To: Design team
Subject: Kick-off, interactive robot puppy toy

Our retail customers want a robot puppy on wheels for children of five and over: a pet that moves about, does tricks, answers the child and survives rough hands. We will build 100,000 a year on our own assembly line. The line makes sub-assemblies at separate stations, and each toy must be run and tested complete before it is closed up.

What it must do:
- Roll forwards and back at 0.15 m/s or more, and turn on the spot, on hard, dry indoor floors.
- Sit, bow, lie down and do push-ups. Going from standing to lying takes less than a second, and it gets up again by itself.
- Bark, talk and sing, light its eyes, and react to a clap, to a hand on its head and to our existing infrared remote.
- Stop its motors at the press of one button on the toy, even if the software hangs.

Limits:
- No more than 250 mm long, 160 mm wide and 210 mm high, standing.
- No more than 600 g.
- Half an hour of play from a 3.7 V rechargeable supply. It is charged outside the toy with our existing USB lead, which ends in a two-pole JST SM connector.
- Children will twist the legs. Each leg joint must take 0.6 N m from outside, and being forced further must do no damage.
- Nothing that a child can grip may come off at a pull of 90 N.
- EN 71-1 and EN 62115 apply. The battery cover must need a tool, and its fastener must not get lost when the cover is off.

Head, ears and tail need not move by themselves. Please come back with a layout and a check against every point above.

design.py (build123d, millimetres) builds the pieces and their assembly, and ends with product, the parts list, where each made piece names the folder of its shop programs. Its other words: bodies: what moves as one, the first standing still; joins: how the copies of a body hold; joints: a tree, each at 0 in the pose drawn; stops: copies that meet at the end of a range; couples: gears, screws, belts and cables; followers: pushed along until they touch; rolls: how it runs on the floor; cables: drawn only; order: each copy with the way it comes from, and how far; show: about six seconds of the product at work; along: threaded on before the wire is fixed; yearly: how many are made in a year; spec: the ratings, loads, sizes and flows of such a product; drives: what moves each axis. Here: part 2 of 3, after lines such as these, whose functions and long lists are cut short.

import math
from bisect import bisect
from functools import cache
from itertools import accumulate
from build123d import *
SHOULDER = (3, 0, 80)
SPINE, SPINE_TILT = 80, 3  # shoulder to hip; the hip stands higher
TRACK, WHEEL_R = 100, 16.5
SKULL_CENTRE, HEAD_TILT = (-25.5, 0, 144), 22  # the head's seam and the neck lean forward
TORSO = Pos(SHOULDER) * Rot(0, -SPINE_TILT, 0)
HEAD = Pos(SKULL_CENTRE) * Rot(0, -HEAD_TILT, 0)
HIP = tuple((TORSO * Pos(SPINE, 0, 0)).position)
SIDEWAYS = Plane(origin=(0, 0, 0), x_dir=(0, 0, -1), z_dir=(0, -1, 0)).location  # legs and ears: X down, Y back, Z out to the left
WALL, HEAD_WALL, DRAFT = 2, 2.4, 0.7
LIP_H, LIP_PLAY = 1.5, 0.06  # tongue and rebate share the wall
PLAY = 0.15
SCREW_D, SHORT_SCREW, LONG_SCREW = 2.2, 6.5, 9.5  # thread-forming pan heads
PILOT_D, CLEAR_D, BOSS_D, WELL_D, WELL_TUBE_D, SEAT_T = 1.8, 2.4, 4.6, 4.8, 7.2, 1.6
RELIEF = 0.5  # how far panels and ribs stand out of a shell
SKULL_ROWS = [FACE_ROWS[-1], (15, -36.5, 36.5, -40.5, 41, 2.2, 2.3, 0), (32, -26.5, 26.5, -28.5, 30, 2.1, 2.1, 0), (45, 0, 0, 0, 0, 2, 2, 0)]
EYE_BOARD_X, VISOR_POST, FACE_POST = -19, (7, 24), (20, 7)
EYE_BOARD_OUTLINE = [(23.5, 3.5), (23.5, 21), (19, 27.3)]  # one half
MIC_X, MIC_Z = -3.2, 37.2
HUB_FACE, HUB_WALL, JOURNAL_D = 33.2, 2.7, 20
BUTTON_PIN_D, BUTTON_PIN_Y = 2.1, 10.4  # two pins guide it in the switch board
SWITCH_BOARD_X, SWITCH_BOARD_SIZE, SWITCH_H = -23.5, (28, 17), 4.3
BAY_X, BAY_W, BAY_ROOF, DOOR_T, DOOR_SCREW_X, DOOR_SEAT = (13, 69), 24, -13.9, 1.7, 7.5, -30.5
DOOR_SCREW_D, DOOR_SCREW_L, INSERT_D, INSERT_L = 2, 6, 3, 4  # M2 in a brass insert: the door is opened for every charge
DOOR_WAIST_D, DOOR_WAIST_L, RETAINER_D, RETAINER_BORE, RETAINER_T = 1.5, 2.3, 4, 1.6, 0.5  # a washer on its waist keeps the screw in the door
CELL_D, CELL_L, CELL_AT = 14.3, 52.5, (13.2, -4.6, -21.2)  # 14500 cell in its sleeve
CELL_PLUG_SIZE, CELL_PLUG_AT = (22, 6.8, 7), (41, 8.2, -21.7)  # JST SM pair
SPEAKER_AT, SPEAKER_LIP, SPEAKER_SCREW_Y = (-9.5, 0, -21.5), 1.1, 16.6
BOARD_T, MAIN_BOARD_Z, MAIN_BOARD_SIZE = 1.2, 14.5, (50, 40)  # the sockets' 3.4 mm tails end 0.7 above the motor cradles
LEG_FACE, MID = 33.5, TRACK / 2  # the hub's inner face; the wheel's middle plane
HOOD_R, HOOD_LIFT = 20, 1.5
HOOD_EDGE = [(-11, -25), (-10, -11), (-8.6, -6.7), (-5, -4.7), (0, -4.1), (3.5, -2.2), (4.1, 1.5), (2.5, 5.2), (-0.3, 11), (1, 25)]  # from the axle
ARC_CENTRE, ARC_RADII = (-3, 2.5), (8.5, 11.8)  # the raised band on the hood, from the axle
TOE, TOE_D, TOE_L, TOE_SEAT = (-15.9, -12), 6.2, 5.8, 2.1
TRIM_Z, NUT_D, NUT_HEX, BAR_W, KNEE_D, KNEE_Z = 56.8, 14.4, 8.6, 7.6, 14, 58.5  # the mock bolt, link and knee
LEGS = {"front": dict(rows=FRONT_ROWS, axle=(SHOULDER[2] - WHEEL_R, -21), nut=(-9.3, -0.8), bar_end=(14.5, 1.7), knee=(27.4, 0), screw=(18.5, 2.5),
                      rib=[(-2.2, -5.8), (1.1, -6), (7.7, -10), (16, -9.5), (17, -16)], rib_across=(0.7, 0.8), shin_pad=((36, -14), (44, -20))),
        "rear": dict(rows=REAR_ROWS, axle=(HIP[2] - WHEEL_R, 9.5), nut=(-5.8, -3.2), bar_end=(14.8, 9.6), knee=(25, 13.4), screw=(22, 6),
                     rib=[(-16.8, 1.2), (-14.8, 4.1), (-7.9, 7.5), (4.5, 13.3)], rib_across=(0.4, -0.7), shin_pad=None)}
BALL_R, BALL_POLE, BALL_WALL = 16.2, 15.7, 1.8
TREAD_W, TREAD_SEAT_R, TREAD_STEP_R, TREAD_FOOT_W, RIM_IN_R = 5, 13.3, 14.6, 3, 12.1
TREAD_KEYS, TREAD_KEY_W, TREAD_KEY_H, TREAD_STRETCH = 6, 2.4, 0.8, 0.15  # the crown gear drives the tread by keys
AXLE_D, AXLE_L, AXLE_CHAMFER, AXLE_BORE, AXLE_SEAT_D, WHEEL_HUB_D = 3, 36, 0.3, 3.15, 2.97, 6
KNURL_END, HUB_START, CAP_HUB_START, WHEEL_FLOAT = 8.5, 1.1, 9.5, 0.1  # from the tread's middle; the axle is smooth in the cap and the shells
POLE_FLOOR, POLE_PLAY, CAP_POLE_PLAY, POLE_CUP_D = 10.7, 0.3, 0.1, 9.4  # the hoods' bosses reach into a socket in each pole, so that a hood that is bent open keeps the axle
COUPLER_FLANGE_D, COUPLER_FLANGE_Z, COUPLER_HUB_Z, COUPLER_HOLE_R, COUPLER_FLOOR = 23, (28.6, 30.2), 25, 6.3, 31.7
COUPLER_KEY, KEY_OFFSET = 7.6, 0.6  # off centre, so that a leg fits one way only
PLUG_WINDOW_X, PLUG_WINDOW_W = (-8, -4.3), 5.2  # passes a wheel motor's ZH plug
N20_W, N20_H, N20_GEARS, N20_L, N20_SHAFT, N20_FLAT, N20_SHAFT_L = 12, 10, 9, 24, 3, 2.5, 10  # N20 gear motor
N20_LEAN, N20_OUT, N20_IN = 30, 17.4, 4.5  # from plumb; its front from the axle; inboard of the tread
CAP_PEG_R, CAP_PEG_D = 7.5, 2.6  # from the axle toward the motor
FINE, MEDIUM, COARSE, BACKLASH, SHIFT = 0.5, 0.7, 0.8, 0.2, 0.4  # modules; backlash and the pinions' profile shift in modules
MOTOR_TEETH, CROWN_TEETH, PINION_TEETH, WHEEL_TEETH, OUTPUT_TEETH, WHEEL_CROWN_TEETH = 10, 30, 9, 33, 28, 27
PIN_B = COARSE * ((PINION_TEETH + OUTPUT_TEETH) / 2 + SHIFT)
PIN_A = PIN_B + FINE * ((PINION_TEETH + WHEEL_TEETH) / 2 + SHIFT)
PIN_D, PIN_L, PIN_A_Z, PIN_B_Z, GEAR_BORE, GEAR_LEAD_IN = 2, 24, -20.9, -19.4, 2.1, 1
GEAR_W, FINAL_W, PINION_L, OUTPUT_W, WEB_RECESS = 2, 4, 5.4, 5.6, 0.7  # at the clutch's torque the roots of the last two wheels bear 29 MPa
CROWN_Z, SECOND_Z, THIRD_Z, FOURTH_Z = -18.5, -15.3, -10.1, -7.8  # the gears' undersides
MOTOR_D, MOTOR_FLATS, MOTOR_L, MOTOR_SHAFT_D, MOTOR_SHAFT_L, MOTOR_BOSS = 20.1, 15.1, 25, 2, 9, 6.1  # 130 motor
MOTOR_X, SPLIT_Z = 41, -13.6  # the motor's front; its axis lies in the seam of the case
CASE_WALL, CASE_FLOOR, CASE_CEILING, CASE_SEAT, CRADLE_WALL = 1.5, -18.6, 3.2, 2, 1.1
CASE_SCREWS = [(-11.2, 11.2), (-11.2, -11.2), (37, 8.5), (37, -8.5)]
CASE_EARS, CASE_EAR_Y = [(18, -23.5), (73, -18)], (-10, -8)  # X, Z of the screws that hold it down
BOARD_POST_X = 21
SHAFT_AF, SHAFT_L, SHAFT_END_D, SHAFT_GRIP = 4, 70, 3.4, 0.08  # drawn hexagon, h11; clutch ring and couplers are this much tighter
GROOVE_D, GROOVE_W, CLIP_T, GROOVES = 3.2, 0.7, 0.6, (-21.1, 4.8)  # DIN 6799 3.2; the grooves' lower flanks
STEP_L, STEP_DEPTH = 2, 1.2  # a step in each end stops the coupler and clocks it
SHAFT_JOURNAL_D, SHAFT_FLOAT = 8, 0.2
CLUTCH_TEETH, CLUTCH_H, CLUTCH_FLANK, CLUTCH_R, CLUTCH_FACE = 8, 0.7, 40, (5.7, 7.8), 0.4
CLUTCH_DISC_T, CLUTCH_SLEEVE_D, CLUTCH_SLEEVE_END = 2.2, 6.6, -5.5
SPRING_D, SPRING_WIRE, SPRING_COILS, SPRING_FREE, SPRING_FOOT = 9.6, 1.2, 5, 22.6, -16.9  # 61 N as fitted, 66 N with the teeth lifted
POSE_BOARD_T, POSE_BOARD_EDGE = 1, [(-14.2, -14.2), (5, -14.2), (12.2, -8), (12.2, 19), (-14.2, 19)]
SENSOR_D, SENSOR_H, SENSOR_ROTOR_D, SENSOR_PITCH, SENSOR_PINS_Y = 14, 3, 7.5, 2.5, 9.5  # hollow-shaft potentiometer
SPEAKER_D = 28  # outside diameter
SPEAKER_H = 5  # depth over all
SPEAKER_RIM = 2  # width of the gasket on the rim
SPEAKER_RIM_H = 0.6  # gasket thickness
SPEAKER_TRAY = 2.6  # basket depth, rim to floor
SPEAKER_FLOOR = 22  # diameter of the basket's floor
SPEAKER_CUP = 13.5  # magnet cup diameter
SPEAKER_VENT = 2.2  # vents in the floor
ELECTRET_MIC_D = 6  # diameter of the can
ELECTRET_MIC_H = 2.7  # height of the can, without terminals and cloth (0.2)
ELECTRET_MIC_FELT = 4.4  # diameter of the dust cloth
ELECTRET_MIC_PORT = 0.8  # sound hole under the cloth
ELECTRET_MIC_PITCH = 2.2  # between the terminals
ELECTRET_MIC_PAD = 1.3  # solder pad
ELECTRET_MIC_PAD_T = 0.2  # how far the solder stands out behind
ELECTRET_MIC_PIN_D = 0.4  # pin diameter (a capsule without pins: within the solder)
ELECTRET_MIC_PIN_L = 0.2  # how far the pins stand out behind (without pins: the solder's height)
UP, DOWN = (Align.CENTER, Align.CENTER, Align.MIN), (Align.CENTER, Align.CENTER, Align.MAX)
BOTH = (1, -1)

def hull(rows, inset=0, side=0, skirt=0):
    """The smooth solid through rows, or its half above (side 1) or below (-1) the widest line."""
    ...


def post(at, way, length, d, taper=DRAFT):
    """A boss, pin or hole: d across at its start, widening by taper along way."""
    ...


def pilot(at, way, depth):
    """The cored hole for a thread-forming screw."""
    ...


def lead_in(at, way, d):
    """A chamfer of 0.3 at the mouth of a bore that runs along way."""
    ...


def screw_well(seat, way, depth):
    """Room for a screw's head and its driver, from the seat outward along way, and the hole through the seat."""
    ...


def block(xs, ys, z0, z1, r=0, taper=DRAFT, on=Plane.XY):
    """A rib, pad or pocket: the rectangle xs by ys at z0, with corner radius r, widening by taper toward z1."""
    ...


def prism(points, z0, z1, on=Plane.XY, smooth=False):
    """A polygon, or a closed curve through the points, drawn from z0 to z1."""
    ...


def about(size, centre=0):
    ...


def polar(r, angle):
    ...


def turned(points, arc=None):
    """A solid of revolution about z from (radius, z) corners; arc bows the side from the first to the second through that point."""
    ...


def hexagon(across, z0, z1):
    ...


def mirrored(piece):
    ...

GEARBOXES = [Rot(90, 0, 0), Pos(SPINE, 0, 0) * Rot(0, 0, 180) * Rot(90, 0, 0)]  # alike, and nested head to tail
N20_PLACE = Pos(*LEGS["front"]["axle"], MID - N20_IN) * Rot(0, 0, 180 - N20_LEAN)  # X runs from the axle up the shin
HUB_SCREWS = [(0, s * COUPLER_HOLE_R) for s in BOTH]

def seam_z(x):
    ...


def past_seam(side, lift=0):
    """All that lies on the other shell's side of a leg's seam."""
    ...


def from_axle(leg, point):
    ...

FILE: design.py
def hood(leg, side, inset):
    centre = *from_axle(leg, (-HOOD_LIFT, 0)), MID
    return Solid.make_sphere(HOOD_R - inset, Plane(centre, x_dir=(0, 0, -side), z_dir=(*polar(1, 160), 0)))


def leg_body(leg, side, inset, skirt=1):
    """The outer (side 1) or inner (-1) half of a leg with its paw hood, solid."""
    with BuildPart() as body:
        add(hull(LEGS[leg]["rows"], inset, side, skirt))
        if side < 0:
            split(bisect_by=Plane.XY.offset(LEG_FACE + inset))
        add(hood(leg, side, inset))
    return body.part


def wheel_opening(leg, side):
    edge = [from_axle(leg, p) for p in HOOD_EDGE]
    with BuildPart() as opening:
        with BuildSketch(Plane.XY.offset(MID - 3 * side)):
            with BuildLine():
                Spline(*edge)
                Polyline(edge[-1], from_axle(leg, (30, 25)), from_axle(leg, (30, -25)), edge[0])
            make_face()
        extrude(amount=30, dir=(-0.02, 0, side))
    return opening.part


def stroke(a, b, width, z0, z1, taper=DRAFT):
    """A bar with round ends from a to b, its flat face at z0."""
    plane = Plane((*a, 0), x_dir=(b[0] - a[0], b[1] - a[1], 0), z_dir=(0, 0, 1))
    return block((-width / 2, math.dist(a, b) + width / 2), about(width), z0, z1, r=width / 2 - 0.05, taper=taper, on=plane)


def seam_trim(leg, side):
    """What stands out across the seam: the boss of the toe screw, and a pad on the front shin."""
    trim = [post((*from_axle(leg, TOE), MID + side * TOE_L), (0, 0, -side), TOE_L + 1, TOE_D, 2)]
    if LEGS[leg]["shin_pad"]:
        trim.append(stroke(*LEGS[leg]["shin_pad"], 3.6, MID - 1 + side * 4.5, MID - 1 - side * 3, 3))
    return trim


def hood_band(leg):
    centre = from_axle(leg, ARC_CENTRE)
    with BuildPart() as band:
        add(Pos(*centre, 0) * turned([(ARC_RADII[0], MID + 8), (ARC_RADII[1], MID + 8), (ARC_RADII[1] - 0.2, MID + 22), (ARC_RADII[0] + 0.2, MID + 22)]))
        add(prism([from_axle(leg, p) for p in ((-20, -20), (-13, -20), (-7.5, 0), (-1.5, 20), (-20, 20))], MID, MID + 30), mode=Mode.INTERSECT)
        add(hood(leg, 1, -0.7), mode=Mode.INTERSECT)
    return band.part


def thigh_rib(leg):
    line, (u, v) = LEGS[leg]["rib"], LEGS[leg]["rib_across"]
    with BuildPart() as rib:
        add(hull(LEGS[leg]["rows"], -RELIEF, 1, 1.5))
        add(prism([(x - u, y - v) for x, y in line] + [(x + u, y + v) for x, y in line[::-1]], 44, 65), mode=Mode.INTERSECT)
    return rib.part


@cache
def outer_shell(leg):
    size, up, down = LEGS[leg], (0, 0, 1), (0, 0, -1)
    bosses = [((*at, LEG_FACE + WALL), 17) for at in HUB_SCREWS] + [((*size["screw"], seam_z(size["screw"][0])), 9.5)]
    axle, toe = (*size["axle"], MID + POLE_FLOOR + PLAY), from_axle(leg, TOE)
    pads = [N20_PLACE * block(about(1.2, N20_OUT + x), (-3, 3), N20_H / 2, 25) for x in (N20_GEARS - 0.5, N20_L - 3)] if leg == "front" else []
    with BuildPart() as room:
        add(leg_body(leg, 1, WALL, 2))
        add([post((*size["nut"], TRIM_Z - 3), down, 14, NUT_D - 2 * WALL), post((*size["knee"], KNEE_Z - 3.6), down, 9, KNEE_D - 2 * WALL)])
        add([*(post(at, up, 30, BOSS_D) for at, _ in bosses), post(axle, up, HOOD_R - POLE_FLOOR, WHEEL_HUB_D), post((*toe, MID + 10), down, 13, BOSS_D + 1.4), *pads], mode=Mode.SUBTRACT)
    with BuildPart() as shell:
        add(leg_body(leg, 1, 0))
        add([thigh_rib(leg), hood_band(leg), *seam_trim(leg, 1)])
        add([post((*size["nut"], TRIM_Z), down, 14, NUT_D, 2), post((*size["knee"], KNEE_Z), down, 9, KNEE_D, 3)])
        add(stroke(size["nut"], size["bar_end"], BAR_W, TRIM_Z - 0.1, TRIM_Z - 7, 3))
        add(past_seam(1), mode=Mode.SUBTRACT)
        add(room.part, mode=Mode.SUBTRACT)
        add(wheel_opening(leg, 1), mode=Mode.SUBTRACT)
        add([post(at, up, 7, BOSS_D) for at, _ in bosses])
        start = Vector(size["nut"]) + (Vector(size["bar_end"]) - Vector(size["nut"])).normalized() * (NUT_D / 2 + 2.3)
        add([Pos(*size["nut"], 0) * Rot(0, 0, 12) * hexagon(NUT_HEX, TRIM_Z - 1.3, TRIM_Z + 1), post((*size["knee"], KNEE_Z - 2), up, 3, 5.5, 30),
             stroke((start.X, start.Y), size["bar_end"], BAR_W - 3.6, TRIM_Z - 0.8, TRIM_Z + 1)], mode=Mode.SUBTRACT)
        add([*(pilot(at, up, depth) for at, depth in bosses), pilot((*toe, MID), up, SHORT_SCREW - TOE_SEAT + 0.5)], mode=Mode.SUBTRACT)
        add([post((*axle[:2], MID + AXLE_L / 2 + PLAY), down, HOOD_R - POLE_FLOOR, AXLE_BORE, 0.55), lead_in(axle, up, AXLE_BORE)], mode=Mode.SUBTRACT)
    return shell.part


def plug_window():
    return block(PLUG_WINDOW_X, about(PLUG_WINDOW_W), COUPLER_FLOOR - 0.5, LEG_FACE + WALL + 0.5, r=0.5, taper=0)


def n20_cradle():
    """Ribs that the gear motor lies in, and stops at both of its ends."""
    with BuildPart() as cradle:
        add([N20_PLACE * block(about(1.2, N20_OUT + x), (-14, 14), 0, -15) for x in (N20_GEARS - 0.5, N20_L - 3)])
        add([N20_PLACE * block(about(1.2, N20_OUT + x), (-14, 14), -3, -15) for x in (-0.75, N20_L + 0.75)])
        add(N20_PLACE * block((N20_OUT + 1, N20_OUT + N20_L - 1), about(N20_W + 0.1), -N20_H / 2, 1), mode=Mode.SUBTRACT)
    return cradle.part


@cache
def inner_shell(leg):
    size, up, down = LEGS[leg], (0, 0, 1), (0, 0, -1)
    well = *size["screw"], seam_z(size["screw"][0])
    axle, toe = (*size["axle"], MID - POLE_FLOOR - PLAY * (leg == "rear")), from_axle(leg, TOE)  # a front shell's boss seats the wheel cap
    with BuildPart() as room:
        add(leg_body(leg, -1, WALL, 2))
        add([post(well, down, 20, WELL_TUBE_D), post(axle, down, HOOD_R - POLE_FLOOR, WHEEL_HUB_D), post((*toe, MID - 10), up, 13, BOSS_D + 1.4)], mode=Mode.SUBTRACT)
        if leg == "front":
            add(N20_PLACE * block((N20_OUT - 0.1, N20_OUT + N20_GEARS + 0.1), about(N20_W + 0.1), -N20_H / 2, 4))
            add([n20_cradle(), N20_PLACE * post((CAP_PEG_R, 0, N20_IN - 11.2), down, 10, CAP_PEG_D)], mode=Mode.SUBTRACT)
    with BuildPart() as shell:
        add(leg_body(leg, -1, 0))
        add(seam_trim(leg, -1))
        add(past_seam(-1), mode=Mode.SUBTRACT)
        add(room.part, mode=Mode.SUBTRACT)
        add(wheel_opening(leg, -1), mode=Mode.SUBTRACT)
        add(post(well, down, 3, WELL_TUBE_D))
        holes = [*screw_well((*well[:2], well[2] - SEAT_T), down, 20), post((*toe, MID - TOE_SEAT), down, 12, WELL_D - 0.3), post((*toe, MID + 1), down, 4, CLEAR_D)]
        holes += [post((*axle[:2], MID - HOOD_R + WALL / 2), way, HOOD_R - POLE_FLOOR, AXLE_BORE, 0.55) for way in (up, down)]
        holes += [lead_in(axle, down, AXLE_BORE), plug_window()]
        holes += [post((*at, LEG_FACE - 1), up, 4, CLEAR_D) for at in HUB_SCREWS]
        add([*holes, block(about(COUPLER_KEY + 0.1, KEY_OFFSET), about(COUPLER_KEY + 0.1), LEG_FACE - 1, LEG_FACE + 3, r=1, taper=0)], mode=Mode.SUBTRACT)
    return shell.part


def make_front_left_outer_shell():
    return outer_shell("front")


def make_front_left_inner_shell():
    return inner_shell("front")


def make_rear_left_outer_shell():
    return outer_shell("rear")


def make_rear_left_inner_shell():
    return inner_shell("rear")


def make_front_right_outer_shell():
    return mirrored(outer_shell("front"))


def make_front_right_inner_shell():
    return mirrored(inner_shell("front"))


def make_rear_right_outer_shell():
    return mirrored(outer_shell("rear"))


def make_rear_right_inner_shell():
    return mirrored(inner_shell("rear"))


def make_leg_coupler():
    """Journal in the torso, flange behind its wall, hexagon with a land for the step of the cross shaft, square key for the leg."""
    (z0, z1), r = COUPLER_FLANGE_Z, JOURNAL_D / 2
    with BuildPart() as socket:
        add(Rot(0, 0, 30) * hexagon(SHAFT_AF - SHAFT_GRIP, COUPLER_HUB_Z - 1, LEG_FACE + WALL))
        add(block((-SHAFT_AF, STEP_DEPTH - SHAFT_AF / 2 - 0.05), about(2 * SHAFT_AF), SHAFT_L / 2 - STEP_L, LEG_FACE + WALL, taper=0), mode=Mode.SUBTRACT)
    with BuildPart() as coupler:
        add(turned([(COUPLER_FLANGE_D / 2, z0), (COUPLER_FLANGE_D / 2, z1), (r, z1), (r, LEG_FACE - 0.4), (r - 0.4, LEG_FACE), (0, LEG_FACE), (0, COUPLER_HUB_Z),
                    (3.7, COUPLER_HUB_Z), (3.85, COUPLER_FLOOR), (r - 1.4, COUPLER_FLOOR), (r - 1.3, z0)]))
        add(block(about(COUPLER_KEY, KEY_OFFSET), about(COUPLER_KEY), LEG_FACE, LEG_FACE + WALL - 0.1, r=1, taper=-3))
        add([socket.part, post((0, 0, COUPLER_HUB_Z - 0.1), (0, 0, 1), 0.8, 5.2, -45), plug_window()], mode=Mode.SUBTRACT)
        with Locations(*((*at, LEG_FACE) for at in HUB_SCREWS)):
            Cylinder(CLEAR_D / 2, 4, mode=Mode.SUBTRACT)
    return coupler.part


def ball_point(r, z):
    return math.sqrt(r * r - z * z), z


def ball_dome(foot):
    """The outside of half a ball, from the height foot to the flat at its pole."""
    return turned([ball_point(BALL_R, foot), ball_point(BALL_R, BALL_POLE), (0, BALL_POLE), (0, foot)], arc=polar(BALL_R, 45))


def ball_room(rim):
    """Its hollow, rim wide at the foot, round the cup under the pole."""
    r, cup = BALL_R - BALL_WALL, POLE_CUP_D / 2
    return turned([ball_point(r, rim)[::-1], ball_point(r, cup + 0.1)[::-1], (cup, CAP_HUB_START), (0, CAP_HUB_START), (0, -1), (rim + 0.15, -1)], arc=polar(r, 55))


def pole_socket(play):  # for the boss of a hood
    return post((0, 0, POLE_FLOOR), (0, 0, 1), BALL_R - POLE_FLOOR, WHEEL_HUB_D + 2 * play)


def tread_seat(foot):
    """One side of the groove that the tread is clamped in, from the height foot."""
    return turned([(TREAD_SEAT_R, foot), (TREAD_SEAT_R, TREAD_FOOT_W / 2), (TREAD_STEP_R, TREAD_FOOT_W / 2), (TREAD_STEP_R, TREAD_W / 2), (0, TREAD_W / 2), (0, foot)])


def make_wheel_half():
    with BuildPart() as half:
        add([ball_dome(TREAD_W / 2), tread_seat(HUB_START)])
        add([ball_room(RIM_IN_R - 0.1), pole_socket(POLE_PLAY)], mode=Mode.SUBTRACT)
        add(post((0, 0, HUB_START), (0, 0, 1), CAP_HUB_START - HUB_START, WHEEL_HUB_D))
        Cylinder(AXLE_SEAT_D / 2, 40, mode=Mode.SUBTRACT)
        add([post((0, 0, KNURL_END - 0.3), (0, 0, 1), 8, AXLE_D + 0.02, 0.55), lead_in((0, 0, HUB_START), (0, 0, 1), AXLE_D)], mode=Mode.SUBTRACT)
    return half.part


def cap_notch():  # for the motor's shaft
    return block((11, 18), about(5), N20_IN + 2.6, 0)


def make_wheel_cap():
    """The inner half of a front ball. It stands still, so that the motor's shaft can pass into it under the hood."""
    with BuildPart() as cap:
        add(ball_dome(TREAD_W / 2 + 0.3))
        add([ball_room(BALL_R - BALL_WALL - 0.45), pole_socket(CAP_POLE_PLAY)], mode=Mode.SUBTRACT)
        add(post((0, 0, CAP_HUB_START - 0.5), (0, 0, 1), 8, AXLE_D + 0.2), mode=Mode.SUBTRACT)
        add(cap_notch(), mode=Mode.SUBTRACT)
        with Locations((CAP_PEG_R, 0, 10)):  # for the peg that keeps it from turning
            Cylinder(CAP_PEG_D / 2 + 0.08, 8, align=UP, mode=Mode.SUBTRACT)
    return cap.part


def wheel_band(play):
    """The black band of a ball, with that play on its seat."""
    seat, step, foot, side = TREAD_SEAT_R + play, TREAD_STEP_R + max(play, 0.02), TREAD_FOOT_W / 2, TREAD_W / 2
    return turned([(WHEEL_R - 0.25, -side), (WHEEL_R - 0.25, side), (step, side), (step, foot), (seat, foot), (seat, -foot), (step, -foot), (step, -side)], arc=(WHEEL_R, 0))


def tread_keys(z0, z1, more=0):
    key = block((TREAD_SEAT_R - 0.6, TREAD_SEAT_R + TREAD_KEY_H + more), about(TREAD_KEY_W + more), z0, z1, taper=0)
    return [Rot(0, 0, 360 * k / TREAD_KEYS) * key for k in range(TREAD_KEYS)]


def make_tread():
    with BuildPart() as tread:
        add(wheel_band(-TREAD_STRETCH))
        add(tread_keys(-TREAD_W, TREAD_W, 0.05), mode=Mode.SUBTRACT)
    return tread.part


def make_skid_ring():
    """The band of a rear ball is hard and slippery, so that it skids sideways when the front wheels turn the dog."""
    with BuildPart() as ring:
        add(wheel_band(PLAY / 2))
    return ring.part


def make_axle():  # knurled between the two KNURL_END, under the hubs that turn with it
    with BuildPart() as axle:
        Cylinder(AXLE_D / 2, AXLE_L)
        chamfer(axle.edges().filter_by(GeomType.CIRCLE), AXLE_CHAMFER)
    return axle.part


# ================================================================ gears
def gear(module, teeth, shift, z0, z1, turn=0):
    """Involute spur teeth of 20 degrees with full round roots, from z0 to z1; a tooth points along +x, turned by that many pitches."""
    pitch = module * teeth / 2
    base, root, tip = pitch * math.cos(math.radians(20)), pitch + module * (shift - 1.25 + shift / 8), pitch + module * (shift + 0.95 - shift / 8)

    def involute(r):
        angle = math.acos(min(base / r, 1))
        return math.tan(angle) - angle

    def flank(r, k, side):
        half = (math.pi / 2 + 2 * shift * math.tan(math.radians(20)) - BACKLASH / 2) / teeth + involute(pitch) - involute(r)
        return Vector(*polar(r, 360 * (k + turn) / teeth + side * math.degrees(half)), z0)

    edges, knee = [], max(base, root + 0.42 * module)
    for k in range(teeth):
        edges += [Edge.make_three_point_arc(*(flank(r, k, side) for r in (knee, (knee + tip) / 2, tip))) for side in BOTH]
        edges += [Edge.make_line(flank(tip, k, -1), flank(tip, k, 1)),
                  Edge.make_three_point_arc(flank(knee, k, 1), (*polar(root, 360 * (k + turn + 0.5) / teeth), z0), flank(knee, k + 1, -1))]
    return Solid.extrude(Face(Wire(edges)), (0, 0, z1 - z0))


def crown_teeth(module, teeth, plane, reach, depth):
    """Face teeth with their pitch plane at that height, depth above their floor, a gap on +x. The flanks lean more toward the rim."""
    pitch, foot, wires = module * teeth / 2, depth + 0.05, []
    for r in (pitch - 0.2, pitch + reach):
        lean = math.tan(math.acos(math.cos(math.radians(20)) * pitch / r))
        half = module * (math.pi / 4 - BACKLASH / 2) - 0.1 * max(r - pitch, 0)
        top = min(0.9 * module, (half - 0.07) / lean)
        corners = [(half + foot * lean, -foot), (half - top * lean, top)]
        wires.append(Wire.make_polygon([(r, y, plane + z) for y, z in corners] + [(r, -y, plane + z) for y, z in corners[::-1]]))
    tooth = Solid.make_loft(wires, ruled=True)
    return [Rot(0, 0, 360 * (k + 0.5) / teeth) * tooth for k in range(teeth)]


def gear_bore():
    r = GEAR_BORE / 2
    return turned([(0, -1), (r + 0.24, -1), (r, GEAR_LEAD_IN), (r, 12), (0, 12)])


def make_motor_pinion():
    with BuildPart() as pinion:
        add(gear(FINE, MOTOR_TEETH, SHIFT, 0, 4.5))
        Cylinder(MOTOR_SHAFT_D / 2 - 0.02, 10, mode=Mode.SUBTRACT)  # pressed on the knurled shaft of the 130 motor
    return pinion.part


def make_crown_gear():
    plane = SPLIT_Z - FINE * (MOTOR_TEETH / 2 + SHIFT) - CROWN_Z
    with BuildPart() as crown:
        add(turned([(0, 0), (2.2, 0), (2.2, 0.4), (FINE * CROWN_TEETH / 2 + 1, 0.4), (FINE * CROWN_TEETH / 2 + 1, plane - 1.2 * FINE), (0, plane - 1.2 * FINE)]))
        add([*crown_teeth(FINE, CROWN_TEETH, plane, 0.9, 1.2 * FINE), gear(FINE, PINION_TEETH, SHIFT, 1, THIRD_Z - 0.1 - CROWN_Z)])
        add(gear_bore(), mode=Mode.SUBTRACT)
    return crown.part


GEAR_WEB, OUTPUT_WEB = (2.4, 6.2), (5.4, 8.1)  # recesses in the undersides, which hide the stubs of the gates


def web_recess(radii, z):
    inner, outer = radii
    return turned([(inner, z), (outer, z), (outer - 0.1, z + WEB_RECESS), (inner + 0.1, z + WEB_RECESS)])


def compound_gear(width, module, turn, length):
    with BuildPart() as wheel:
        add([gear(FINE, WHEEL_TEETH, 0, 0, width), gear(module, PINION_TEETH, SHIFT, width, width + length, turn)])
        add([web_recess(GEAR_WEB, 0), gear_bore()], mode=Mode.SUBTRACT)
    return wheel.part


def make_compound_gear():
    return compound_gear(GEAR_W, FINE, 0, PINION_L)


def make_final_gear():
    return compound_gear(FINAL_W, COARSE, 0.5, CASE_CEILING - 0.15 - FOURTH_Z - FINAL_W)


def clutch_teeth(more=0):
    """Radial wedges that hang under the clutch ring and lie in the output gear."""
    tip, wires = 0.45 + more / 3, []
    foot = tip + (CLUTCH_H + 0.1 + more) / math.tan(math.radians(CLUTCH_FLANK))
    for r in (CLUTCH_R[0] - 2 * more, CLUTCH_R[1] + more):
        corners = [(half * 2 * r / sum(CLUTCH_R), CLUTCH_FACE + z) for half, z in ((foot, 0.1), (tip, -CLUTCH_H - more))]
        wires.append(Wire.make_polygon([(r, y, z) for y, z in corners] + [(r, -y, z) for y, z in corners[::-1]]))
    tooth = Solid.make_loft(wires, ruled=True)
    return [Rot(0, 0, 360 * k / CLUTCH_TEETH) * tooth for k in range(CLUTCH_TEETH)]


def make_output_gear():
    """Free on the sleeve of the clutch ring. Under overload it gives way along the final pinion, against the spring."""
    with BuildPart() as wheel:
        add(gear(COARSE, OUTPUT_TEETH, 0, -OUTPUT_W / 2, OUTPUT_W / 2, 0.5))
        add([web_recess(OUTPUT_WEB, -OUTPUT_W / 2), post((0, 0, CLUTCH_FACE), (0, 0, 1), OUTPUT_W, 2 * CLUTCH_R[1] + 0.9)], mode=Mode.SUBTRACT)
        add(clutch_teeth(0.06), mode=Mode.SUBTRACT)
        add(post((0, 0, -OUTPUT_W / 2), (0, 0, 1), OUTPUT_W, CLUTCH_SLEEVE_D + 0.08, 0.55), mode=Mode.SUBTRACT)
    return wheel.part


def spring_spigot(z, way):
    return post((0, 0, z), (0, 0, way), 2, SPRING_D - 2 * SPRING_WIRE - 0.15, -3)


def make_clutch_ring():
    """Pressed on the cross shaft up to its clip. Its sleeve carries the output gear, and its hub is the shaft's journal in the lid."""
    up, down, hub_end = (0, 0, 1), (0, 0, -1), GROOVES[1] + (GROOVE_W - CLIP_T) / 2
    with BuildPart() as ring:
        add(post((0, 0, CLUTCH_FACE), up, CLUTCH_DISC_T, 2 * CLUTCH_R[1] + 0.5, -1))
        add(post((0, 0, CLUTCH_FACE), up, CASE_CEILING - SHAFT_FLOAT - CLUTCH_FACE, SHAFT_JOURNAL_D + 2.4, -DRAFT))  # thrust collar
        add(post((0, 0, CLUTCH_FACE), up, hub_end - CLUTCH_FACE, SHAFT_JOURNAL_D + 0.05, -0.55))
        add([*clutch_teeth(), post((0, 0, CLUTCH_FACE), down, CLUTCH_FACE - CLUTCH_SLEEVE_END, CLUTCH_SLEEVE_D, -0.55)])
        add([hexagon(SHAFT_AF - SHAFT_GRIP, CLUTCH_SLEEVE_END, hub_end), post((0, 0, hub_end + 0.1), down, 0.8, 5.2, -45)], mode=Mode.SUBTRACT)
        add(post((0, 0, -OUTPUT_W / 2), down, OUTPUT_W, SHAFT_AF + 0.7, 0.55), mode=Mode.SUBTRACT)  # the sleeve's end clears the shaft's corners
    return ring.part


def make_spring_seat():
    """Carries the clutch spring, and is the cross shaft's journal in the gearbox."""
    foot = GROOVES[0] + (GROOVE_W + CLIP_T) / 2
    with BuildPart() as seat:
        add(turned([(0, foot), (SHAFT_JOURNAL_D / 2, foot), (SHAFT_JOURNAL_D / 2, CASE_FLOOR + SHAFT_FLOAT), (SPRING_D / 2 + 0.7, CASE_FLOOR + SHAFT_FLOAT),
                    (SPRING_D / 2 + 0.7, SPRING_FOOT), (0, SPRING_FOOT)]))
        add(spring_spigot(SPRING_FOOT, 1))
        add(hexagon(SHAFT_AF + PLAY, -30, 0), mode=Mode.SUBTRACT)
    return seat.part


def make_clutch_spring():
    with BuildPart() as spring:
        Cylinder(SPRING_D / 2, -OUTPUT_W / 2 - SPRING_FOOT, align=UP)
        Cylinder(SPRING_D / 2 - SPRING_WIRE, -OUTPUT_W / 2 - SPRING_FOOT, align=UP, mode=Mode.SUBTRACT)
    return spring.part


def make_cross_shaft():
    with BuildPart() as shaft:
        add(hexagon(SHAFT_AF, -SHAFT_L / 2, SHAFT_L / 2))
        r, end = SHAFT_END_D / 2, SHAFT_L / 2
        add(turned([(0, -end), (r, -end), (r + 1, 1 - end), (r + 1, end - 1), (r, end), (0, end)]), mode=Mode.INTERSECT)  # lead-ins
        for z in GROOVES:
            add(turned([(GROOVE_D / 2, z), (3, z), (3, z + GROOVE_W), (GROOVE_D / 2, z + GROOVE_W)]), mode=Mode.SUBTRACT)
        for s in BOTH:
            add(block(about(2 * SHAFT_AF), (SHAFT_AF / 2 - STEP_DEPTH, SHAFT_AF), s * (end - STEP_L), s * (end + 1), taper=0), mode=Mode.SUBTRACT)
    return shaft.part


def make_wheel_pinion():
    with BuildPart() as pinion:
        add(gear(MEDIUM, PINION_TEETH, SHIFT, 0, 3.7))
        with BuildSketch():  # D bore for the shaft of the N20
            Circle(N20_SHAFT / 2 - 0.015)
            with Locations((0, N20_FLAT - N20_SHAFT / 2 + 1)):
                Rectangle(4, 2, mode=Mode.SUBTRACT)
        extrude(amount=4, mode=Mode.SUBTRACT)
    return pinion.part


def make_wheel_crown():
    """Crown gear and inner flange of a front wheel. Its hub meets the cap long before the pinion's tips could meet its floor."""
    plane, depth = N20_IN - MEDIUM * (PINION_TEETH / 2 + SHIFT), 1.35 * MEDIUM
    floor, stop, hub_end = plane - depth, N20_OUT - N20_SHAFT_L - 0.3, CAP_HUB_START - WHEEL_FLOAT
    with BuildPart() as crown:
        add([tread_seat(-HUB_START), *tread_keys(-HUB_START, TREAD_FOOT_W / 2)])
        add(turned([(WHEEL_HUB_D / 2, floor), (RIM_IN_R, floor), (RIM_IN_R + 0.05, 3), (WHEEL_HUB_D / 2, 3)]), mode=Mode.SUBTRACT)
        add(post((0, 0, TREAD_W / 2), (0, 0, 1), hub_end - TREAD_W / 2, WHEEL_HUB_D, -DRAFT))
        add(crown_teeth(MEDIUM, WHEEL_CROWN_TEETH, plane, 1.6, depth))
        add(turned([(stop - 1.2, floor), (stop, floor), (stop - 0.05, TREAD_W / 2), (stop - 1.15, TREAD_W / 2)]))  # keeps the pinion on its shaft
        Cylinder(AXLE_SEAT_D / 2, 40, mode=Mode.SUBTRACT)
        add([post((0, 0, KNURL_END - 2), (0, 0, 1), 4, AXLE_SEAT_D), lead_in((0, 0, -HUB_START), (0, 0, 1), AXLE_D)], mode=Mode.SUBTRACT)
    return crown.part


# ================================================================ gearbox case
OUTPUT_ROOM, GEAR_ROOM, PINION_ROOM = COARSE * OUTPUT_TEETH / 2 + 1.2, FINE * WHEEL_TEETH / 2 + 1, 7.8
MOTOR_AXIS = Plane((MOTOR_X, 0, SPLIT_Z), x_dir=(0, 1, 0), z_dir=(-1, 0, 0))


def gear_chamber(more, z):
    """The room of the gears from the seam to the level z, or with more the case round it."""
    way, depth = (0, 0, math.copysign(1, z - SPLIT_Z)), abs(z - SPLIT_Z)
    with BuildPart() as chamber:
        add(post((0, 0, SPLIT_Z), way, depth, 2 * (OUTPUT_ROOM + more + 0.2), -DRAFT))
        add(block((0, PIN_A + GEAR_ROOM + 0.4 + more), about(2 * (GEAR_ROOM + more + 0.2)), SPLIT_Z, z, r=8 + more, taper=-DRAFT))
    return chamber.part


def trough(side, d, xs, depth):
    """Half a cylinder along the motor's axis, cut flat at that depth from the seam, with drafted ends."""
    with BuildPart() as half:
        with BuildSketch(MOTOR_AXIS):
            Circle(d / 2)
        extrude(amount=40, both=True)
        add(block([MOTOR_X + x for x in xs], (-d, d), SPLIT_Z, SPLIT_Z + side * depth, taper=-DRAFT), mode=Mode.INTERSECT)
    return half.part

def motor_pocket(side):
    """Room for the can, its two bosses, the pinion and the terminals."""
    return [trough(side, MOTOR_D + 0.1, (-0.15, MOTOR_L + 0.15), MOTOR_FLATS / 2 + 0.05), trough(side, MOTOR_BOSS + 0.1, (-3, MOTOR_L + 3), MOTOR_BOSS),
            trough(side, PINION_ROOM, (-9.7, -1.7), PINION_ROOM),
            *(block((MOTOR_X + MOTOR_L - 1, MOTOR_X + MOTOR_L + 3), about(2, s * MOTOR_D / 3), SPLIT_Z, SPLIT_Z + side * 1.8, taper=0) for s in BOTH)]


def case_half(side):
    """The lid (side 1) or the base (-1), with the chamber, the motor's cradle and four screw bosses."""
    inside, cradle = CASE_CEILING if side > 0 else CASE_FLOOR, MOTOR_FLATS / 2 + 0.05 + CRADLE_WALL
    with BuildPart() as half:
        add(gear_chamber(CASE_WALL, inside + side * CASE_WALL))
        add(trough(side, MOTOR_D + 0.1 + 2 * CASE_WALL, (-1.6, MOTOR_L + 1.6), cradle))
        add(trough(side, PINION_ROOM + 2 * CASE_WALL, (-8, -0.5), PINION_ROOM))
        for x, y in CASE_SCREWS:
            length = CASE_SEAT if side < 0 else CASE_CEILING + CASE_WALL - SPLIT_Z if x < 0 else 6
            add(post((x, y, SPLIT_Z), (0, 0, side), length, BOSS_D + 0.6, -DRAFT))
            if x > 0:
                add(block((x - 4, x + 3.5), (y * 0.3, y), SPLIT_Z, SPLIT_Z + side * SEAT_T, taper=-DRAFT))
        add([gear_chamber(0, inside), *motor_pocket(side)], mode=Mode.SUBTRACT)
        add([post((0, 0, inside - side), (0, 0, side), 4, SHAFT_JOURNAL_D + 0.15), lead_in((0, 0, inside), (0, 0, side), SHAFT_JOURNAL_D + 0.15)], mode=Mode.SUBTRACT)
    return half.part


def make_gearbox_base():
    up, outside = (0, 0, 1), CASE_FLOOR - CASE_WALL
    with BuildPart() as base:
        add(case_half(-1))
        add([post((PIN_B, 0, SECOND_Z - 0.1), (0, 0, -1), SECOND_Z - CASE_FLOOR, 3.7), post((PIN_A, 0, PIN_A_Z - 1), up, outside - PIN_A_Z + 1.5, BOSS_D)])
        for x, z in CASE_EARS:  # slotted feet
            add(block((x - 3.2 - 4 * (x > MOTOR_X), x + 3.2), CASE_EAR_Y, SPLIT_Z if x > MOTOR_X else outside + 0.5, z - 2.5, taper=-0.55))
            with BuildSketch(Plane.XZ.offset(-CASE_EAR_Y[1])), Locations((x, z - 2)):
                SlotCenterToCenter(4, CLEAR_D, rotation=90)
            extrude(amount=3, mode=Mode.SUBTRACT)
        add(motor_pocket(-1), mode=Mode.SUBTRACT)
        add(block(about(1.2, MOTOR_X + MOTOR_L / 2), (MOTOR_D / 2 + 0.6, MAIN_BOARD_Z), SPLIT_Z, SPLIT_Z - 4, taper=-DRAFT))  # rest for the main board
        for x, z in ((PIN_A, PIN_A_Z), (PIN_B, PIN_B_Z)):
            with Locations((x, 0, z)):
                Cylinder(PIN_D / 2 - 0.012, 5, align=UP, mode=Mode.SUBTRACT)
        add([lead_in((x, 0, z), (0, 0, -1), PIN_D) for x, z in ((PIN_A, CASE_FLOOR), (PIN_B, SECOND_Z - 0.1))], mode=Mode.SUBTRACT)
        add([post((x, y, SPLIT_Z + 0.1), (0, 0, -1), 4, CLEAR_D) for x, y in CASE_SCREWS], mode=Mode.SUBTRACT)
        add([post((x, y, SPLIT_Z - CASE_SEAT), (0, 0, -1), 8, WELL_D - 0.3) for x, y in CASE_SCREWS], mode=Mode.SUBTRACT)
    return base.part


def board_post_hole():
    return pilot((BOARD_POST_X, MAIN_BOARD_Z, 0), (0, -1, 0), MAIN_BOARD_Z - GEAR_ROOM + 0.3)


def make_gearbox_lid():
    up, down, top, post_end = (0, 0, 1), (0, 0, -1), CASE_CEILING + CASE_WALL, THIRD_Z + GEAR_W + PINION_L + 0.1
    with BuildPart() as lid:
        add(case_half(1))
        add(post((PIN_A, 0, post_end), up, CASE_CEILING + 0.5 - post_end, 4.2))
        add(post((BOARD_POST_X, MAIN_BOARD_Z, 0), (0, -1, 0), MAIN_BOARD_Z - GEAR_ROOM - 0.7, BOSS_D + 0.8))
        add(board_post_hole(), mode=Mode.SUBTRACT)
        for x, z in ((PIN_A, PIN_A_Z + PIN_L + 0.2), (PIN_B, top + 1)):
            with Locations((x, 0, z)):
                Cylinder(PIN_D / 2 + 0.02, z - post_end, align=DOWN, mode=Mode.SUBTRACT)
        add([lead_in((x, 0, z), up, PIN_D) for x, z in ((PIN_A, post_end), (PIN_B, CASE_CEILING))], mode=Mode.SUBTRACT)
        add([pilot((x, y, SPLIT_Z), up, 8.5) for x, y in CASE_SCREWS] + [pilot((x, y, top), down, 8.5) for x, y in CASE_SCREWS[:2]], mode=Mode.SUBTRACT)
    return lid.part


# ================================================================ circuit boards
MAIN_BOARD_HOLES = [(s * (SPINE / 2 - BOARD_POST_X), 0) for s in BOTH]
EYE_BOARD_HOLES = [(s * y, z) for y, z in (VISOR_POST, FACE_POST) for s in BOTH]
EYE_BOARD_EDGE = [*EYE_BOARD_OUTLINE, *((-y, z) for y, z in reversed(EYE_BOARD_OUTLINE))]
EYE_BOARD_PADS, EYE_SOCKETS = (0, 7), {"microphone": (-12, 15), "foil": (12, 15)}  # the neck's lead is soldered in; the sockets stand on the back
POSE_BOARD_BORE, POSE_BOARD_PADS = SHAFT_JOURNAL_D + 0.6, (7, 16.5)
SWITCH_BOARD_HOLES = [(s * BUTTON_PIN_Y, 0) for s in BOTH]
SWITCH_BOARD_PADS, PAD_PITCH = (8, 5), 2.5  # the middle of a row of wire pads; their pitch
# on the main board: series, poles, place of the middle of the pin row, turn
SOCKETS = {"cell": ("XH", 2, (12, 5.5), 180), "shoulder motor": ("PH", 2, (18.5, 14.6), 90), "hip motor": ("PH", 2, (-18.5, -14.6), -90),
           "left wheel": ("ZH", 2, (-9.5, -10), 0), "right wheel": ("ZH", 2, (-9.5, 10), 180), "speaker": ("ZH", 2, (-15.5, 7), 90), "button": ("ZH", 2, (-15.5, -7), 90),
           "shoulder pose": ("ZH", 3, (-21.5, -7.3), 90), "hip pose": ("ZH", 3, (21.5, -7.3), 90), "head": ("ZH", 6, (-21.5, 10.8), 90)}
DRIVER_Y, DRIVER_SIZE, DRIVER_SPAN = 11.5, (5, 4.4, 1.1), 6.4  # HTSSOP-16, one toward each long edge
PITCHES, ZH_MATED = {"XH": 2.5, "PH": 2, "ZH": 1.5}, 5.6  # JST XH and PH side entry, ZH top entry
SIDE_ENTRY = {"XH": dict(width=7.4, back=2.3, mouth=9.2, mated=11.2, height=6.1), "PH": dict(width=5.9, back=1.35, mouth=6.25, mated=8, height=4.8)}


def rectangle(xs, ys):
    return [(xs[0], ys[0]), (xs[1], ys[0]), (xs[1], ys[1]), (xs[0], ys[1])]


def bare_board(outline, thickness, holes=(), bore=0):
    with BuildPart() as board:
        with BuildSketch():
            Polygon(*outline, align=None)
            for at in holes:
                with Locations(at):
                    Circle(CLEAR_D / 2, mode=Mode.SUBTRACT)
            if bore:
                Circle(bore / 2, mode=Mode.SUBTRACT)
        extrude(amount=thickness, dir=(0, 0, 1))
    return board.part


def make_main_board():
    return bare_board(rectangle(*map(about, MAIN_BOARD_SIZE)), BOARD_T, MAIN_BOARD_HOLES)


def make_eye_board():
    return bare_board(EYE_BOARD_EDGE, BOARD_T, EYE_BOARD_HOLES)


def make_switch_board():
    return bare_board(rectangle(*map(about, SWITCH_BOARD_SIZE)), BOARD_T, SWITCH_BOARD_HOLES)


def make_pose_board():
    return bare_board(POSE_BOARD_EDGE, POSE_BOARD_T, CASE_SCREWS[:2], POSE_BOARD_BORE)


# ================================================================ bought parts
def make_screw(length=SHORT_SCREW, flange=0):
    lift = 0.6 * bool(flange)
    with BuildPart() as screw:
        add(turned([(2.1, 1), (1.4, 1.8), (0, 1.8), (0, -length), (0.2, -length), (SCREW_D / 2, 1.8 - length), (SCREW_D / 2, 0), (2.1, 0)], arc=(1.85, 1.5)))
        if flange:
            Cylinder(flange / 2, lift, align=UP)
        with Locations((0, 0, 1.8)):  # cross recess
            Box(2.2, 0.5, 1.1, align=DOWN, mode=Mode.SUBTRACT)
            Box(0.5, 2.2, 1.1, align=DOWN, mode=Mode.SUBTRACT)
    return screw.part


def make_door_screw():
    with BuildPart() as screw:
        add(turned([(2, 0.7), (1.2, 1.6), (0, 1.6), (0, -DOOR_SCREW_L), (DOOR_SCREW_D / 2, -DOOR_SCREW_L), (DOOR_SCREW_D / 2, -DOOR_WAIST_L),
                    (DOOR_WAIST_D / 2, -DOOR_WAIST_L), (DOOR_WAIST_D / 2, 0), (2, 0)], arc=(1.7, 1.25)))
        with Locations((0, 0, 1.6)):  # cross recess
            Box(2, 0.5, 1, align=DOWN, mode=Mode.SUBTRACT)
            Box(0.5, 2, 1, align=DOWN, mode=Mode.SUBTRACT)
    return screw.part


def make_retaining_washer():
    with BuildPart() as washer:
        Cylinder(RETAINER_D / 2, RETAINER_T, align=UP)
        Cylinder(RETAINER_BORE / 2, RETAINER_T, align=UP, mode=Mode.SUBTRACT)
    return washer.part


def make_door_insert():
    with BuildPart() as insert:
        Cylinder(INSERT_D / 2, INSERT_L, align=DOWN)
        Cylinder(DOOR_SCREW_D / 2, INSERT_L, align=DOWN, mode=Mode.SUBTRACT)
    return insert.part


def make_gear_pin():  # the knurl that bites into the gearbox base is left plain
    with BuildPart() as pin:
        Cylinder(PIN_D / 2, PIN_L, align=UP)
        chamfer(pin.edges().filter_by(GeomType.CIRCLE), 0.2)
    return pin.part


def make_e_clip():
    with BuildPart() as clip:
        with BuildSketch():
            Circle(3.5)
            Circle(GROOVE_D / 2, mode=Mode.SUBTRACT)
            Polygon((0, -1.35), (4, -1.6), (4, 1.6), (0, 1.35), align=None, mode=Mode.SUBTRACT)
        extrude(amount=CLIP_T)
    return clip.part


def flat_can(d, flats, top, length):
    with BuildPart() as can:
        with BuildSketch(Plane.XY.offset(top)):
            Circle(d / 2)
            Rectangle(d + 1, flats, mode=Mode.INTERSECT)
        extrude(amount=-length)
    return can.part


MOTOR_TAB, N20_TAB = (MOTOR_D / 3, -MOTOR_L - 3), (4, -N20_L - 3)  # x, z of the terminals' ends


def make_posture_motor():
    with BuildPart() as motor:
        add(flat_can(MOTOR_D, MOTOR_FLATS, 0, MOTOR_L - 5))
        fillet(motor.faces().sort_by(Axis.Z)[-1].edges(), 0.9)
        add(flat_can(MOTOR_D - 1, MOTOR_FLATS - 1, 5 - MOTOR_L, 5))  # end cap
        Cylinder(MOTOR_BOSS / 2, 1.6, align=UP)
        Cylinder(MOTOR_SHAFT_D / 2 + 0.02, 5.2, mode=Mode.SUBTRACT)
        with Locations((0, 0, -MOTOR_L)):
            Cylinder(MOTOR_BOSS / 2, 1.5, align=DOWN)
            with Locations((-MOTOR_TAB[0], 0, 0), (MOTOR_TAB[0], 0, 0)):
                Box(0.4, 2, 3, align=DOWN)
    return motor.part


def make_posture_motor_shaft():  # its knurl is left plain
    with BuildPart() as shaft:
        with Locations((0, 0, MOTOR_SHAFT_L)):
            Cylinder(MOTOR_SHAFT_D / 2, MOTOR_SHAFT_L + 2.5, align=DOWN)
        chamfer(shaft.edges().group_by(Axis.Z)[-1], 0.2)
    return shaft.part


def make_wheel_motor():
    with BuildPart() as motor:
        Box(N20_W, N20_H, 1.5, align=DOWN)  # front plate
        with Locations((0, 0, 1 - N20_GEARS)):
            Box(N20_W, N20_H, 1, align=DOWN)
        with Locations(*((s * (N20_W / 2 - 1.1), s * (1.1 - N20_H / 2), -0.5) for s in BOTH)):
            Cylinder(1, N20_GEARS - 1, align=DOWN)  # posts between the plates
        with Locations((-1.8, -1.8, 0.8 - N20_GEARS)):
            Cylinder(2.9, 3.2, align=UP)  # a middle gear
        Cylinder(2, 0.8, align=UP)
        Cylinder(N20_SHAFT / 2 + 0.03, 4, mode=Mode.SUBTRACT)
        add(flat_can(N20_W, N20_H, -N20_GEARS, N20_L - N20_GEARS))
        with Locations((0, 0, -N20_L)):
            Cylinder(2.5, 1, align=DOWN)
            with Locations((-N20_TAB[0], 0, 0), (N20_TAB[0], 0, 0)):
                Box(0.4, 1.8, 3, align=DOWN)
    return motor.part


def make_wheel_motor_shaft():
    with BuildPart() as shaft:
        with Locations((0, 0, -4.5)):
            Cylinder(N20_SHAFT / 2, N20_SHAFT_L + 4.5, align=UP)
            Cylinder(3.6, 2.8, align=UP)  # its last gear
        with Locations((0, N20_FLAT - N20_SHAFT / 2, 1)):
            Box(N20_SHAFT, N20_SHAFT, N20_SHAFT_L, align=(Align.CENTER, Align.MIN, Align.MIN), mode=Mode.SUBTRACT)
    return shaft.part


def make_speaker_basket():
    a, b, g = SPEAKER_D / 2 - SPEAKER_RIM - 0.8, SPEAKER_FLOOR / 2, -SPEAKER_RIM_H
    with BuildPart() as basket:
        with BuildSketch(Plane.XZ):  # 0.5 mm sheet, pressed to a tray with a flat rim
            with BuildLine():
                Polyline((0, -SPEAKER_TRAY), (b, -SPEAKER_TRAY), (a, g), (SPEAKER_D / 2, g), (SPEAKER_D / 2, g - 0.5), (a + 0.5, g - 0.5), (b + 0.4, -SPEAKER_TRAY - 0.5), (0, -SPEAKER_TRAY - 0.5), close=True)
            make_face()
        revolve(axis=Axis.Z)
        with PolarLocations((SPEAKER_CUP + SPEAKER_FLOOR) / 4, 6):
            Cylinder(SPEAKER_VENT / 2, 100, mode=Mode.SUBTRACT)
        with Locations((0, 0, -SPEAKER_H)):
            Cylinder(SPEAKER_CUP / 2, SPEAKER_H - SPEAKER_TRAY, align=(Align.CENTER, Align.CENTER, Align.MIN))  # the magnet in its cup
        fillet(basket.edges().group_by(Axis.Z)[0], 0.5)
    return basket.part


def make_speaker_cone():
    a, g, c = SPEAKER_D / 2 - SPEAKER_RIM, -SPEAKER_RIM_H, SPEAKER_CUP * 0.36
    roll, low = 0.07 * SPEAKER_D, -SPEAKER_TRAY + 0.6
    with BuildPart() as cone:
        with BuildSketch(Plane.XZ):  # rim, roll, cone and dome: one curve drawn twice, 0.25 mm apart
            with BuildLine():
                for up in (0, 0.25):
                    Line((a - 0.02, g + up), (a - 0.8, g + up))
                    ThreePointArc((a - 0.8, g + up), (a - 0.8 - roll / 2, g + up + 0.1 * roll), (a - 0.8 - roll, g + up))
                    Line((a - 0.8 - roll, g + up), (c, low + up))
                    ThreePointArc((c, low + up), (c / 2, low + up + 0.19 * c), (0, low + up + 0.25 * c))
                Line((a - 0.02, g), (a - 0.02, g + 0.25))
                Line((0, low + 0.25 * c), (0, low + 0.25 * c + 0.25))
            make_face()
        revolve(axis=Axis.Z)
    return cone.part


def make_speaker_gasket():
    with BuildPart() as gasket:
        Cylinder(SPEAKER_D / 2, SPEAKER_RIM_H, align=(Align.CENTER, Align.CENTER, Align.MAX))
        Cylinder(SPEAKER_D / 2 - SPEAKER_RIM, SPEAKER_RIM_H, align=(Align.CENTER, Align.CENTER, Align.MAX), mode=Mode.SUBTRACT)
    return gasket.part


def make_speaker_terminals():
    wide = (SPEAKER_FLOOR - SPEAKER_CUP) / 2 - 0.6
    with BuildPart() as terminals:
        with Locations((0, -(SPEAKER_FLOOR + SPEAKER_CUP) / 4, -SPEAKER_TRAY - 0.5)):
            Box(SPEAKER_CUP * 0.38, wide, 0.6, align=(Align.CENTER, Align.CENTER, Align.MAX))
        with Locations((-SPEAKER_CUP * 0.1, -(SPEAKER_FLOOR + SPEAKER_CUP) / 4, -SPEAKER_TRAY - 1.1), (SPEAKER_CUP * 0.1, -(SPEAKER_FLOOR + SPEAKER_CUP) / 4, -SPEAKER_TRAY - 1.1)):
            Cylinder(min(wide, SPEAKER_CUP * 0.2) * 0.4, 0.2, align=(Align.CENTER, Align.CENTER, Align.MAX))  # solder
    return terminals.part


def make_electret_mic_can():
    with BuildPart() as can:
        Cylinder(ELECTRET_MIC_D / 2, ELECTRET_MIC_H, align=(Align.CENTER, Align.CENTER, Align.MIN))
        fillet(can.edges().group_by(Axis.Z)[-1], 0.25)
        fillet(can.edges().group_by(Axis.Z)[0], 0.15)  # the edge is rolled over the board
        Cylinder(ELECTRET_MIC_D / 2 - 0.6, 0.2, align=(Align.CENTER, Align.CENTER, Align.MIN), mode=Mode.SUBTRACT)
        with Locations((0, 0, 0.2)):
            Cylinder(ELECTRET_MIC_D / 2 - 0.2, ELECTRET_MIC_H - 0.4, align=(Align.CENTER, Align.CENTER, Align.MIN), mode=Mode.SUBTRACT)
        with Locations((0, 0, ELECTRET_MIC_H)):
            Cylinder(ELECTRET_MIC_PORT / 2, 1, mode=Mode.SUBTRACT)
    return can.part


def make_electret_mic_cloth():
    with BuildPart() as cloth:
        with Locations((0, 0, ELECTRET_MIC_H)):
            Cylinder(ELECTRET_MIC_FELT / 2, 0.2, align=(Align.CENTER, Align.CENTER, Align.MIN))
    return cloth.part


def make_electret_mic_board():
    with BuildPart() as board:
        with Locations((0, 0, 0.2)):
            Cylinder(ELECTRET_MIC_D / 2 - 0.2, 0.4, align=(Align.CENTER, Align.CENTER, Align.MIN))
    return board.part


def make_electret_mic_terminals():
    with BuildPart() as terminals:
        with Locations((-ELECTRET_MIC_PITCH / 2, 0, 0.2), (ELECTRET_MIC_PITCH / 2, 0, 0.2)):
            Cylinder(ELECTRET_MIC_PAD / 2, ELECTRET_MIC_PAD_T + 0.2, align=(Align.CENTER, Align.CENTER, Align.MAX))
            Cylinder(ELECTRET_MIC_PIN_D / 2, ELECTRET_MIC_PIN_L + 0.2, align=(Align.CENTER, Align.CENTER, Align.MAX))
        with Locations((ELECTRET_MIC_PITCH / 2, 0, 0.2)):  # the track that joins ground to the can
            Box(ELECTRET_MIC_D / 2 - 0.6 - ELECTRET_MIC_PITCH / 2, ELECTRET_MIC_PAD / 2, 0.05, align=(Align.MIN, Align.CENTER, Align.MAX))
    return terminals.part


def make_touch_foil():
    with BuildPart() as foil:
        add(hull(SKULL_ROWS, HEAD_WALL, skirt=LIP_H + 1))
        add(block((18, 32), about(20), 15, 45, r=2, taper=0), mode=Mode.INTERSECT)
        add(hull(SKULL_ROWS, HEAD_WALL + 0.15, skirt=LIP_H + 1), mode=Mode.SUBTRACT)
    return foil.part


def make_cell():
    with BuildPart() as cell:
        Cylinder(CELL_D / 2, CELL_L, align=UP)
        fillet(cell.edges().filter_by(GeomType.CIRCLE), 0.8)
    return cell.part


def make_cell_plug():  # both halves of the connector as one solid
    with BuildPart() as plug:
        Box(*CELL_PLUG_SIZE)
        with Locations((2, 0, -CELL_PLUG_SIZE[2] / 2)):
            Box(11, 2.6, 1.8, align=DOWN)  # latch
    return plug.part


def make_side_socket(width, back, mouth, mated, height):
    # A side-entry header and its plug, which points to -y, as one solid without its tails
    with BuildPart() as socket:
        add(block(about(width), (-mouth, back), 0, height, taper=0))
        add(block(about(width - 0.9), (-mated, -mouth), 0.4, height - 0.5, taper=0))
    return socket.part


def make_signal_socket(poles):
    # A top-entry header and its plug as one solid without its tails
    width = PITCHES["ZH"] * (poles + 1)
    with BuildPart() as socket:
        add(block(about(width), (-2.2, 1.3), 0, 4.5, taper=0))
        add(block(about(width - 0.6), (-1.7, 0.9), 4.5, ZH_MATED, taper=0))
    return socket.part


def make_motor_driver():  # each row of leads as one strip
    with BuildPart() as chip:
        Box(*DRIVER_SIZE, align=UP)
        Box(DRIVER_SIZE[0] - 0.2, DRIVER_SPAN, 0.3, align=UP)
    return chip.part


def make_pose_sensor():
    with BuildPart() as sensor:
        Cylinder(SENSOR_D / 2, SENSOR_H, align=UP)
        add(block(about(3 * SENSOR_PITCH + 1), (0, SENSOR_PINS_Y - 1), 0, SENSOR_H - 1, taper=0))
        with Locations((0, SENSOR_PINS_Y - 0.2, 0)), GridLocations(SENSOR_PITCH, 0, 3, 1):
            Box(1, 2, 0.3, align=UP)  # terminals
        Cylinder(SENSOR_ROTOR_D / 2 + 0.05, SENSOR_H, align=UP, mode=Mode.SUBTRACT)
    return sensor.part


def make_pose_sensor_rotor():
    with BuildPart() as rotor:
        with Locations((0, 0, 0.3)):
            Cylinder(SENSOR_ROTOR_D / 2, SENSOR_H, align=UP)
        add([hexagon(SHAFT_AF - SHAFT_GRIP, 0, SENSOR_H + 1), lead_in((0, 0, 0.3), (0, 0, 1), SHAFT_AF + 0.4)], mode=Mode.SUBTRACT)
    return rotor.part


def make_tact_switch():
    with BuildPart() as body:
        Box(6, 6, SWITCH_H - 0.8, align=UP)
        with GridLocations(7.4, 4.5, 2, 2):
            Box(1.6, 0.7, 0.3, align=UP)
        with Locations((0, 0, SWITCH_H - 2.1)):
            Cylinder(1.85, 2, align=UP, mode=Mode.SUBTRACT)
    return body.part


def make_tact_plunger():
    with BuildPart() as plunger:
        with Locations((0, 0, SWITCH_H)):
            Cylinder(1.75, 1.85, align=DOWN)
    return plunger.part


# ================================================================ places
def facing(frame, at, way):
    """A place in a frame, with its z along way: for a screw, the way that its head looks."""
    return frame * Plane(tuple(at), z_dir=way).location


def sided(frame, place, side):
    """A place in a left leg (side 1), or its mirror image in the right one."""
    plane = Plane(place)
    at, x, z = ((v.X, v.Y, side * v.Z) for v in (plane.origin, plane.x_dir, plane.z_dir))
    return frame * Plane(at, x_dir=x, z_dir=z).location


def point(frame, *at):
    return [round(v, 3) for v in (frame * Pos(*at)).position]


def heading(frame, *way):
    return [round(v, 5) for v in ((frame * Pos(*way)).position - frame.position).normalized()]


LEG_FRAMES = {"front": Pos(SHOULDER) * SIDEWAYS, "rear": Pos(HIP) * SIDEWAYS}
FOUR_LEGS = [(leg, side) for leg in LEGS for side in BOTH]
BOXES = [TORSO * box for box in GEARBOXES]
STAGES = [-OUTPUT_TEETH / PINION_TEETH, *[-WHEEL_TEETH / PINION_TEETH] * 3, CROWN_TEETH / MOTOR_TEETH]  # from the cross shaft back to the motor
TURNS = [list(accumulate(STAGES, lambda turn, ratio: turn * ratio, initial=s * SPINE_TILT)) for s in (-1, 1)]  # the legs stand square to the floor
SHAFTS = [box * Rot(0, 0, turns[0]) for box, turns in zip(BOXES, TURNS)]
FINALS, THIRDS, SECONDS, CROWNS = ([box * Pos(x, 0, z) * Rot(0, 0, turns[k]) for box, turns in zip(BOXES, TURNS)]
                                   for k, x, z in ((1, PIN_B, FOURTH_Z), (2, PIN_A, THIRD_Z), (3, PIN_B, SECOND_Z), (4, PIN_A, CROWN_Z)))
MOTORS = [box * MOTOR_AXIS.location for box in BOXES]
POSE_BOARDS = [box * Pos(0, 0, CASE_CEILING + CASE_WALL) for box in BOXES]
WHEELS = [sided(LEG_FRAMES[leg], Pos(*LEGS[leg]["axle"], MID) * Rot(0, 0, 180 - N20_LEAN), side) for leg, side in FOUR_LEGS]  # z outward
COUPLERS = [sided(LEG_FRAMES[leg], Location(), side) for leg, side in FOUR_LEGS]
N20S = [sided(LEG_FRAMES["front"], N20_PLACE * Plane((N20_OUT, 0, 0), x_dir=(0, 1, 0), z_dir=(-1, 0, 0)).location, side) for side in BOTH]
N20_SHAFTS = [place * Rot(0, 0, -90 * side) for place, side in zip(N20S, BOTH)]  # a tooth of the pinion looks at the crown
OVER = Rot(180, 0, 0)
EARS = Pos(SKULL_CENTRE) * SIDEWAYS
MAIN_BOARD = TORSO * Pos(SPINE / 2, 0, MAIN_BOARD_Z)
PLUGS = {name: MAIN_BOARD * Pos(*at, BOARD_T) * Rot(0, 0, turn) for name, (_, _, at, turn) in SOCKETS.items()}
EYE_BOARD = HEAD * Plane((EYE_BOARD_X + BOARD_T, 0, 0), x_dir=(0, -1, 0), z_dir=(-1, 0, 0)).location
EYE_PLUGS = {name: EYE_BOARD * Pos(*at) * OVER for name, at in EYE_SOCKETS.items()}
SWITCH_BOARD = TORSO * Plane((SWITCH_BOARD_X + BOARD_T, 0, 0), x_dir=(0, -1, 0), z_dir=(-1, 0, 0)).location
SPEAKER = TORSO * Pos(SPEAKER_AT) * OVER * Rot(0, 0, -90)
CELL = facing(TORSO, CELL_AT, (1, 0, 0))
DOOR_INSERT = facing(TORSO, (DOOR_SCREW_X, 0, DOOR_SEAT), (0, 0, -1))
MIC = HEAD * Pos(MIC_X, 0, MIC_Z)
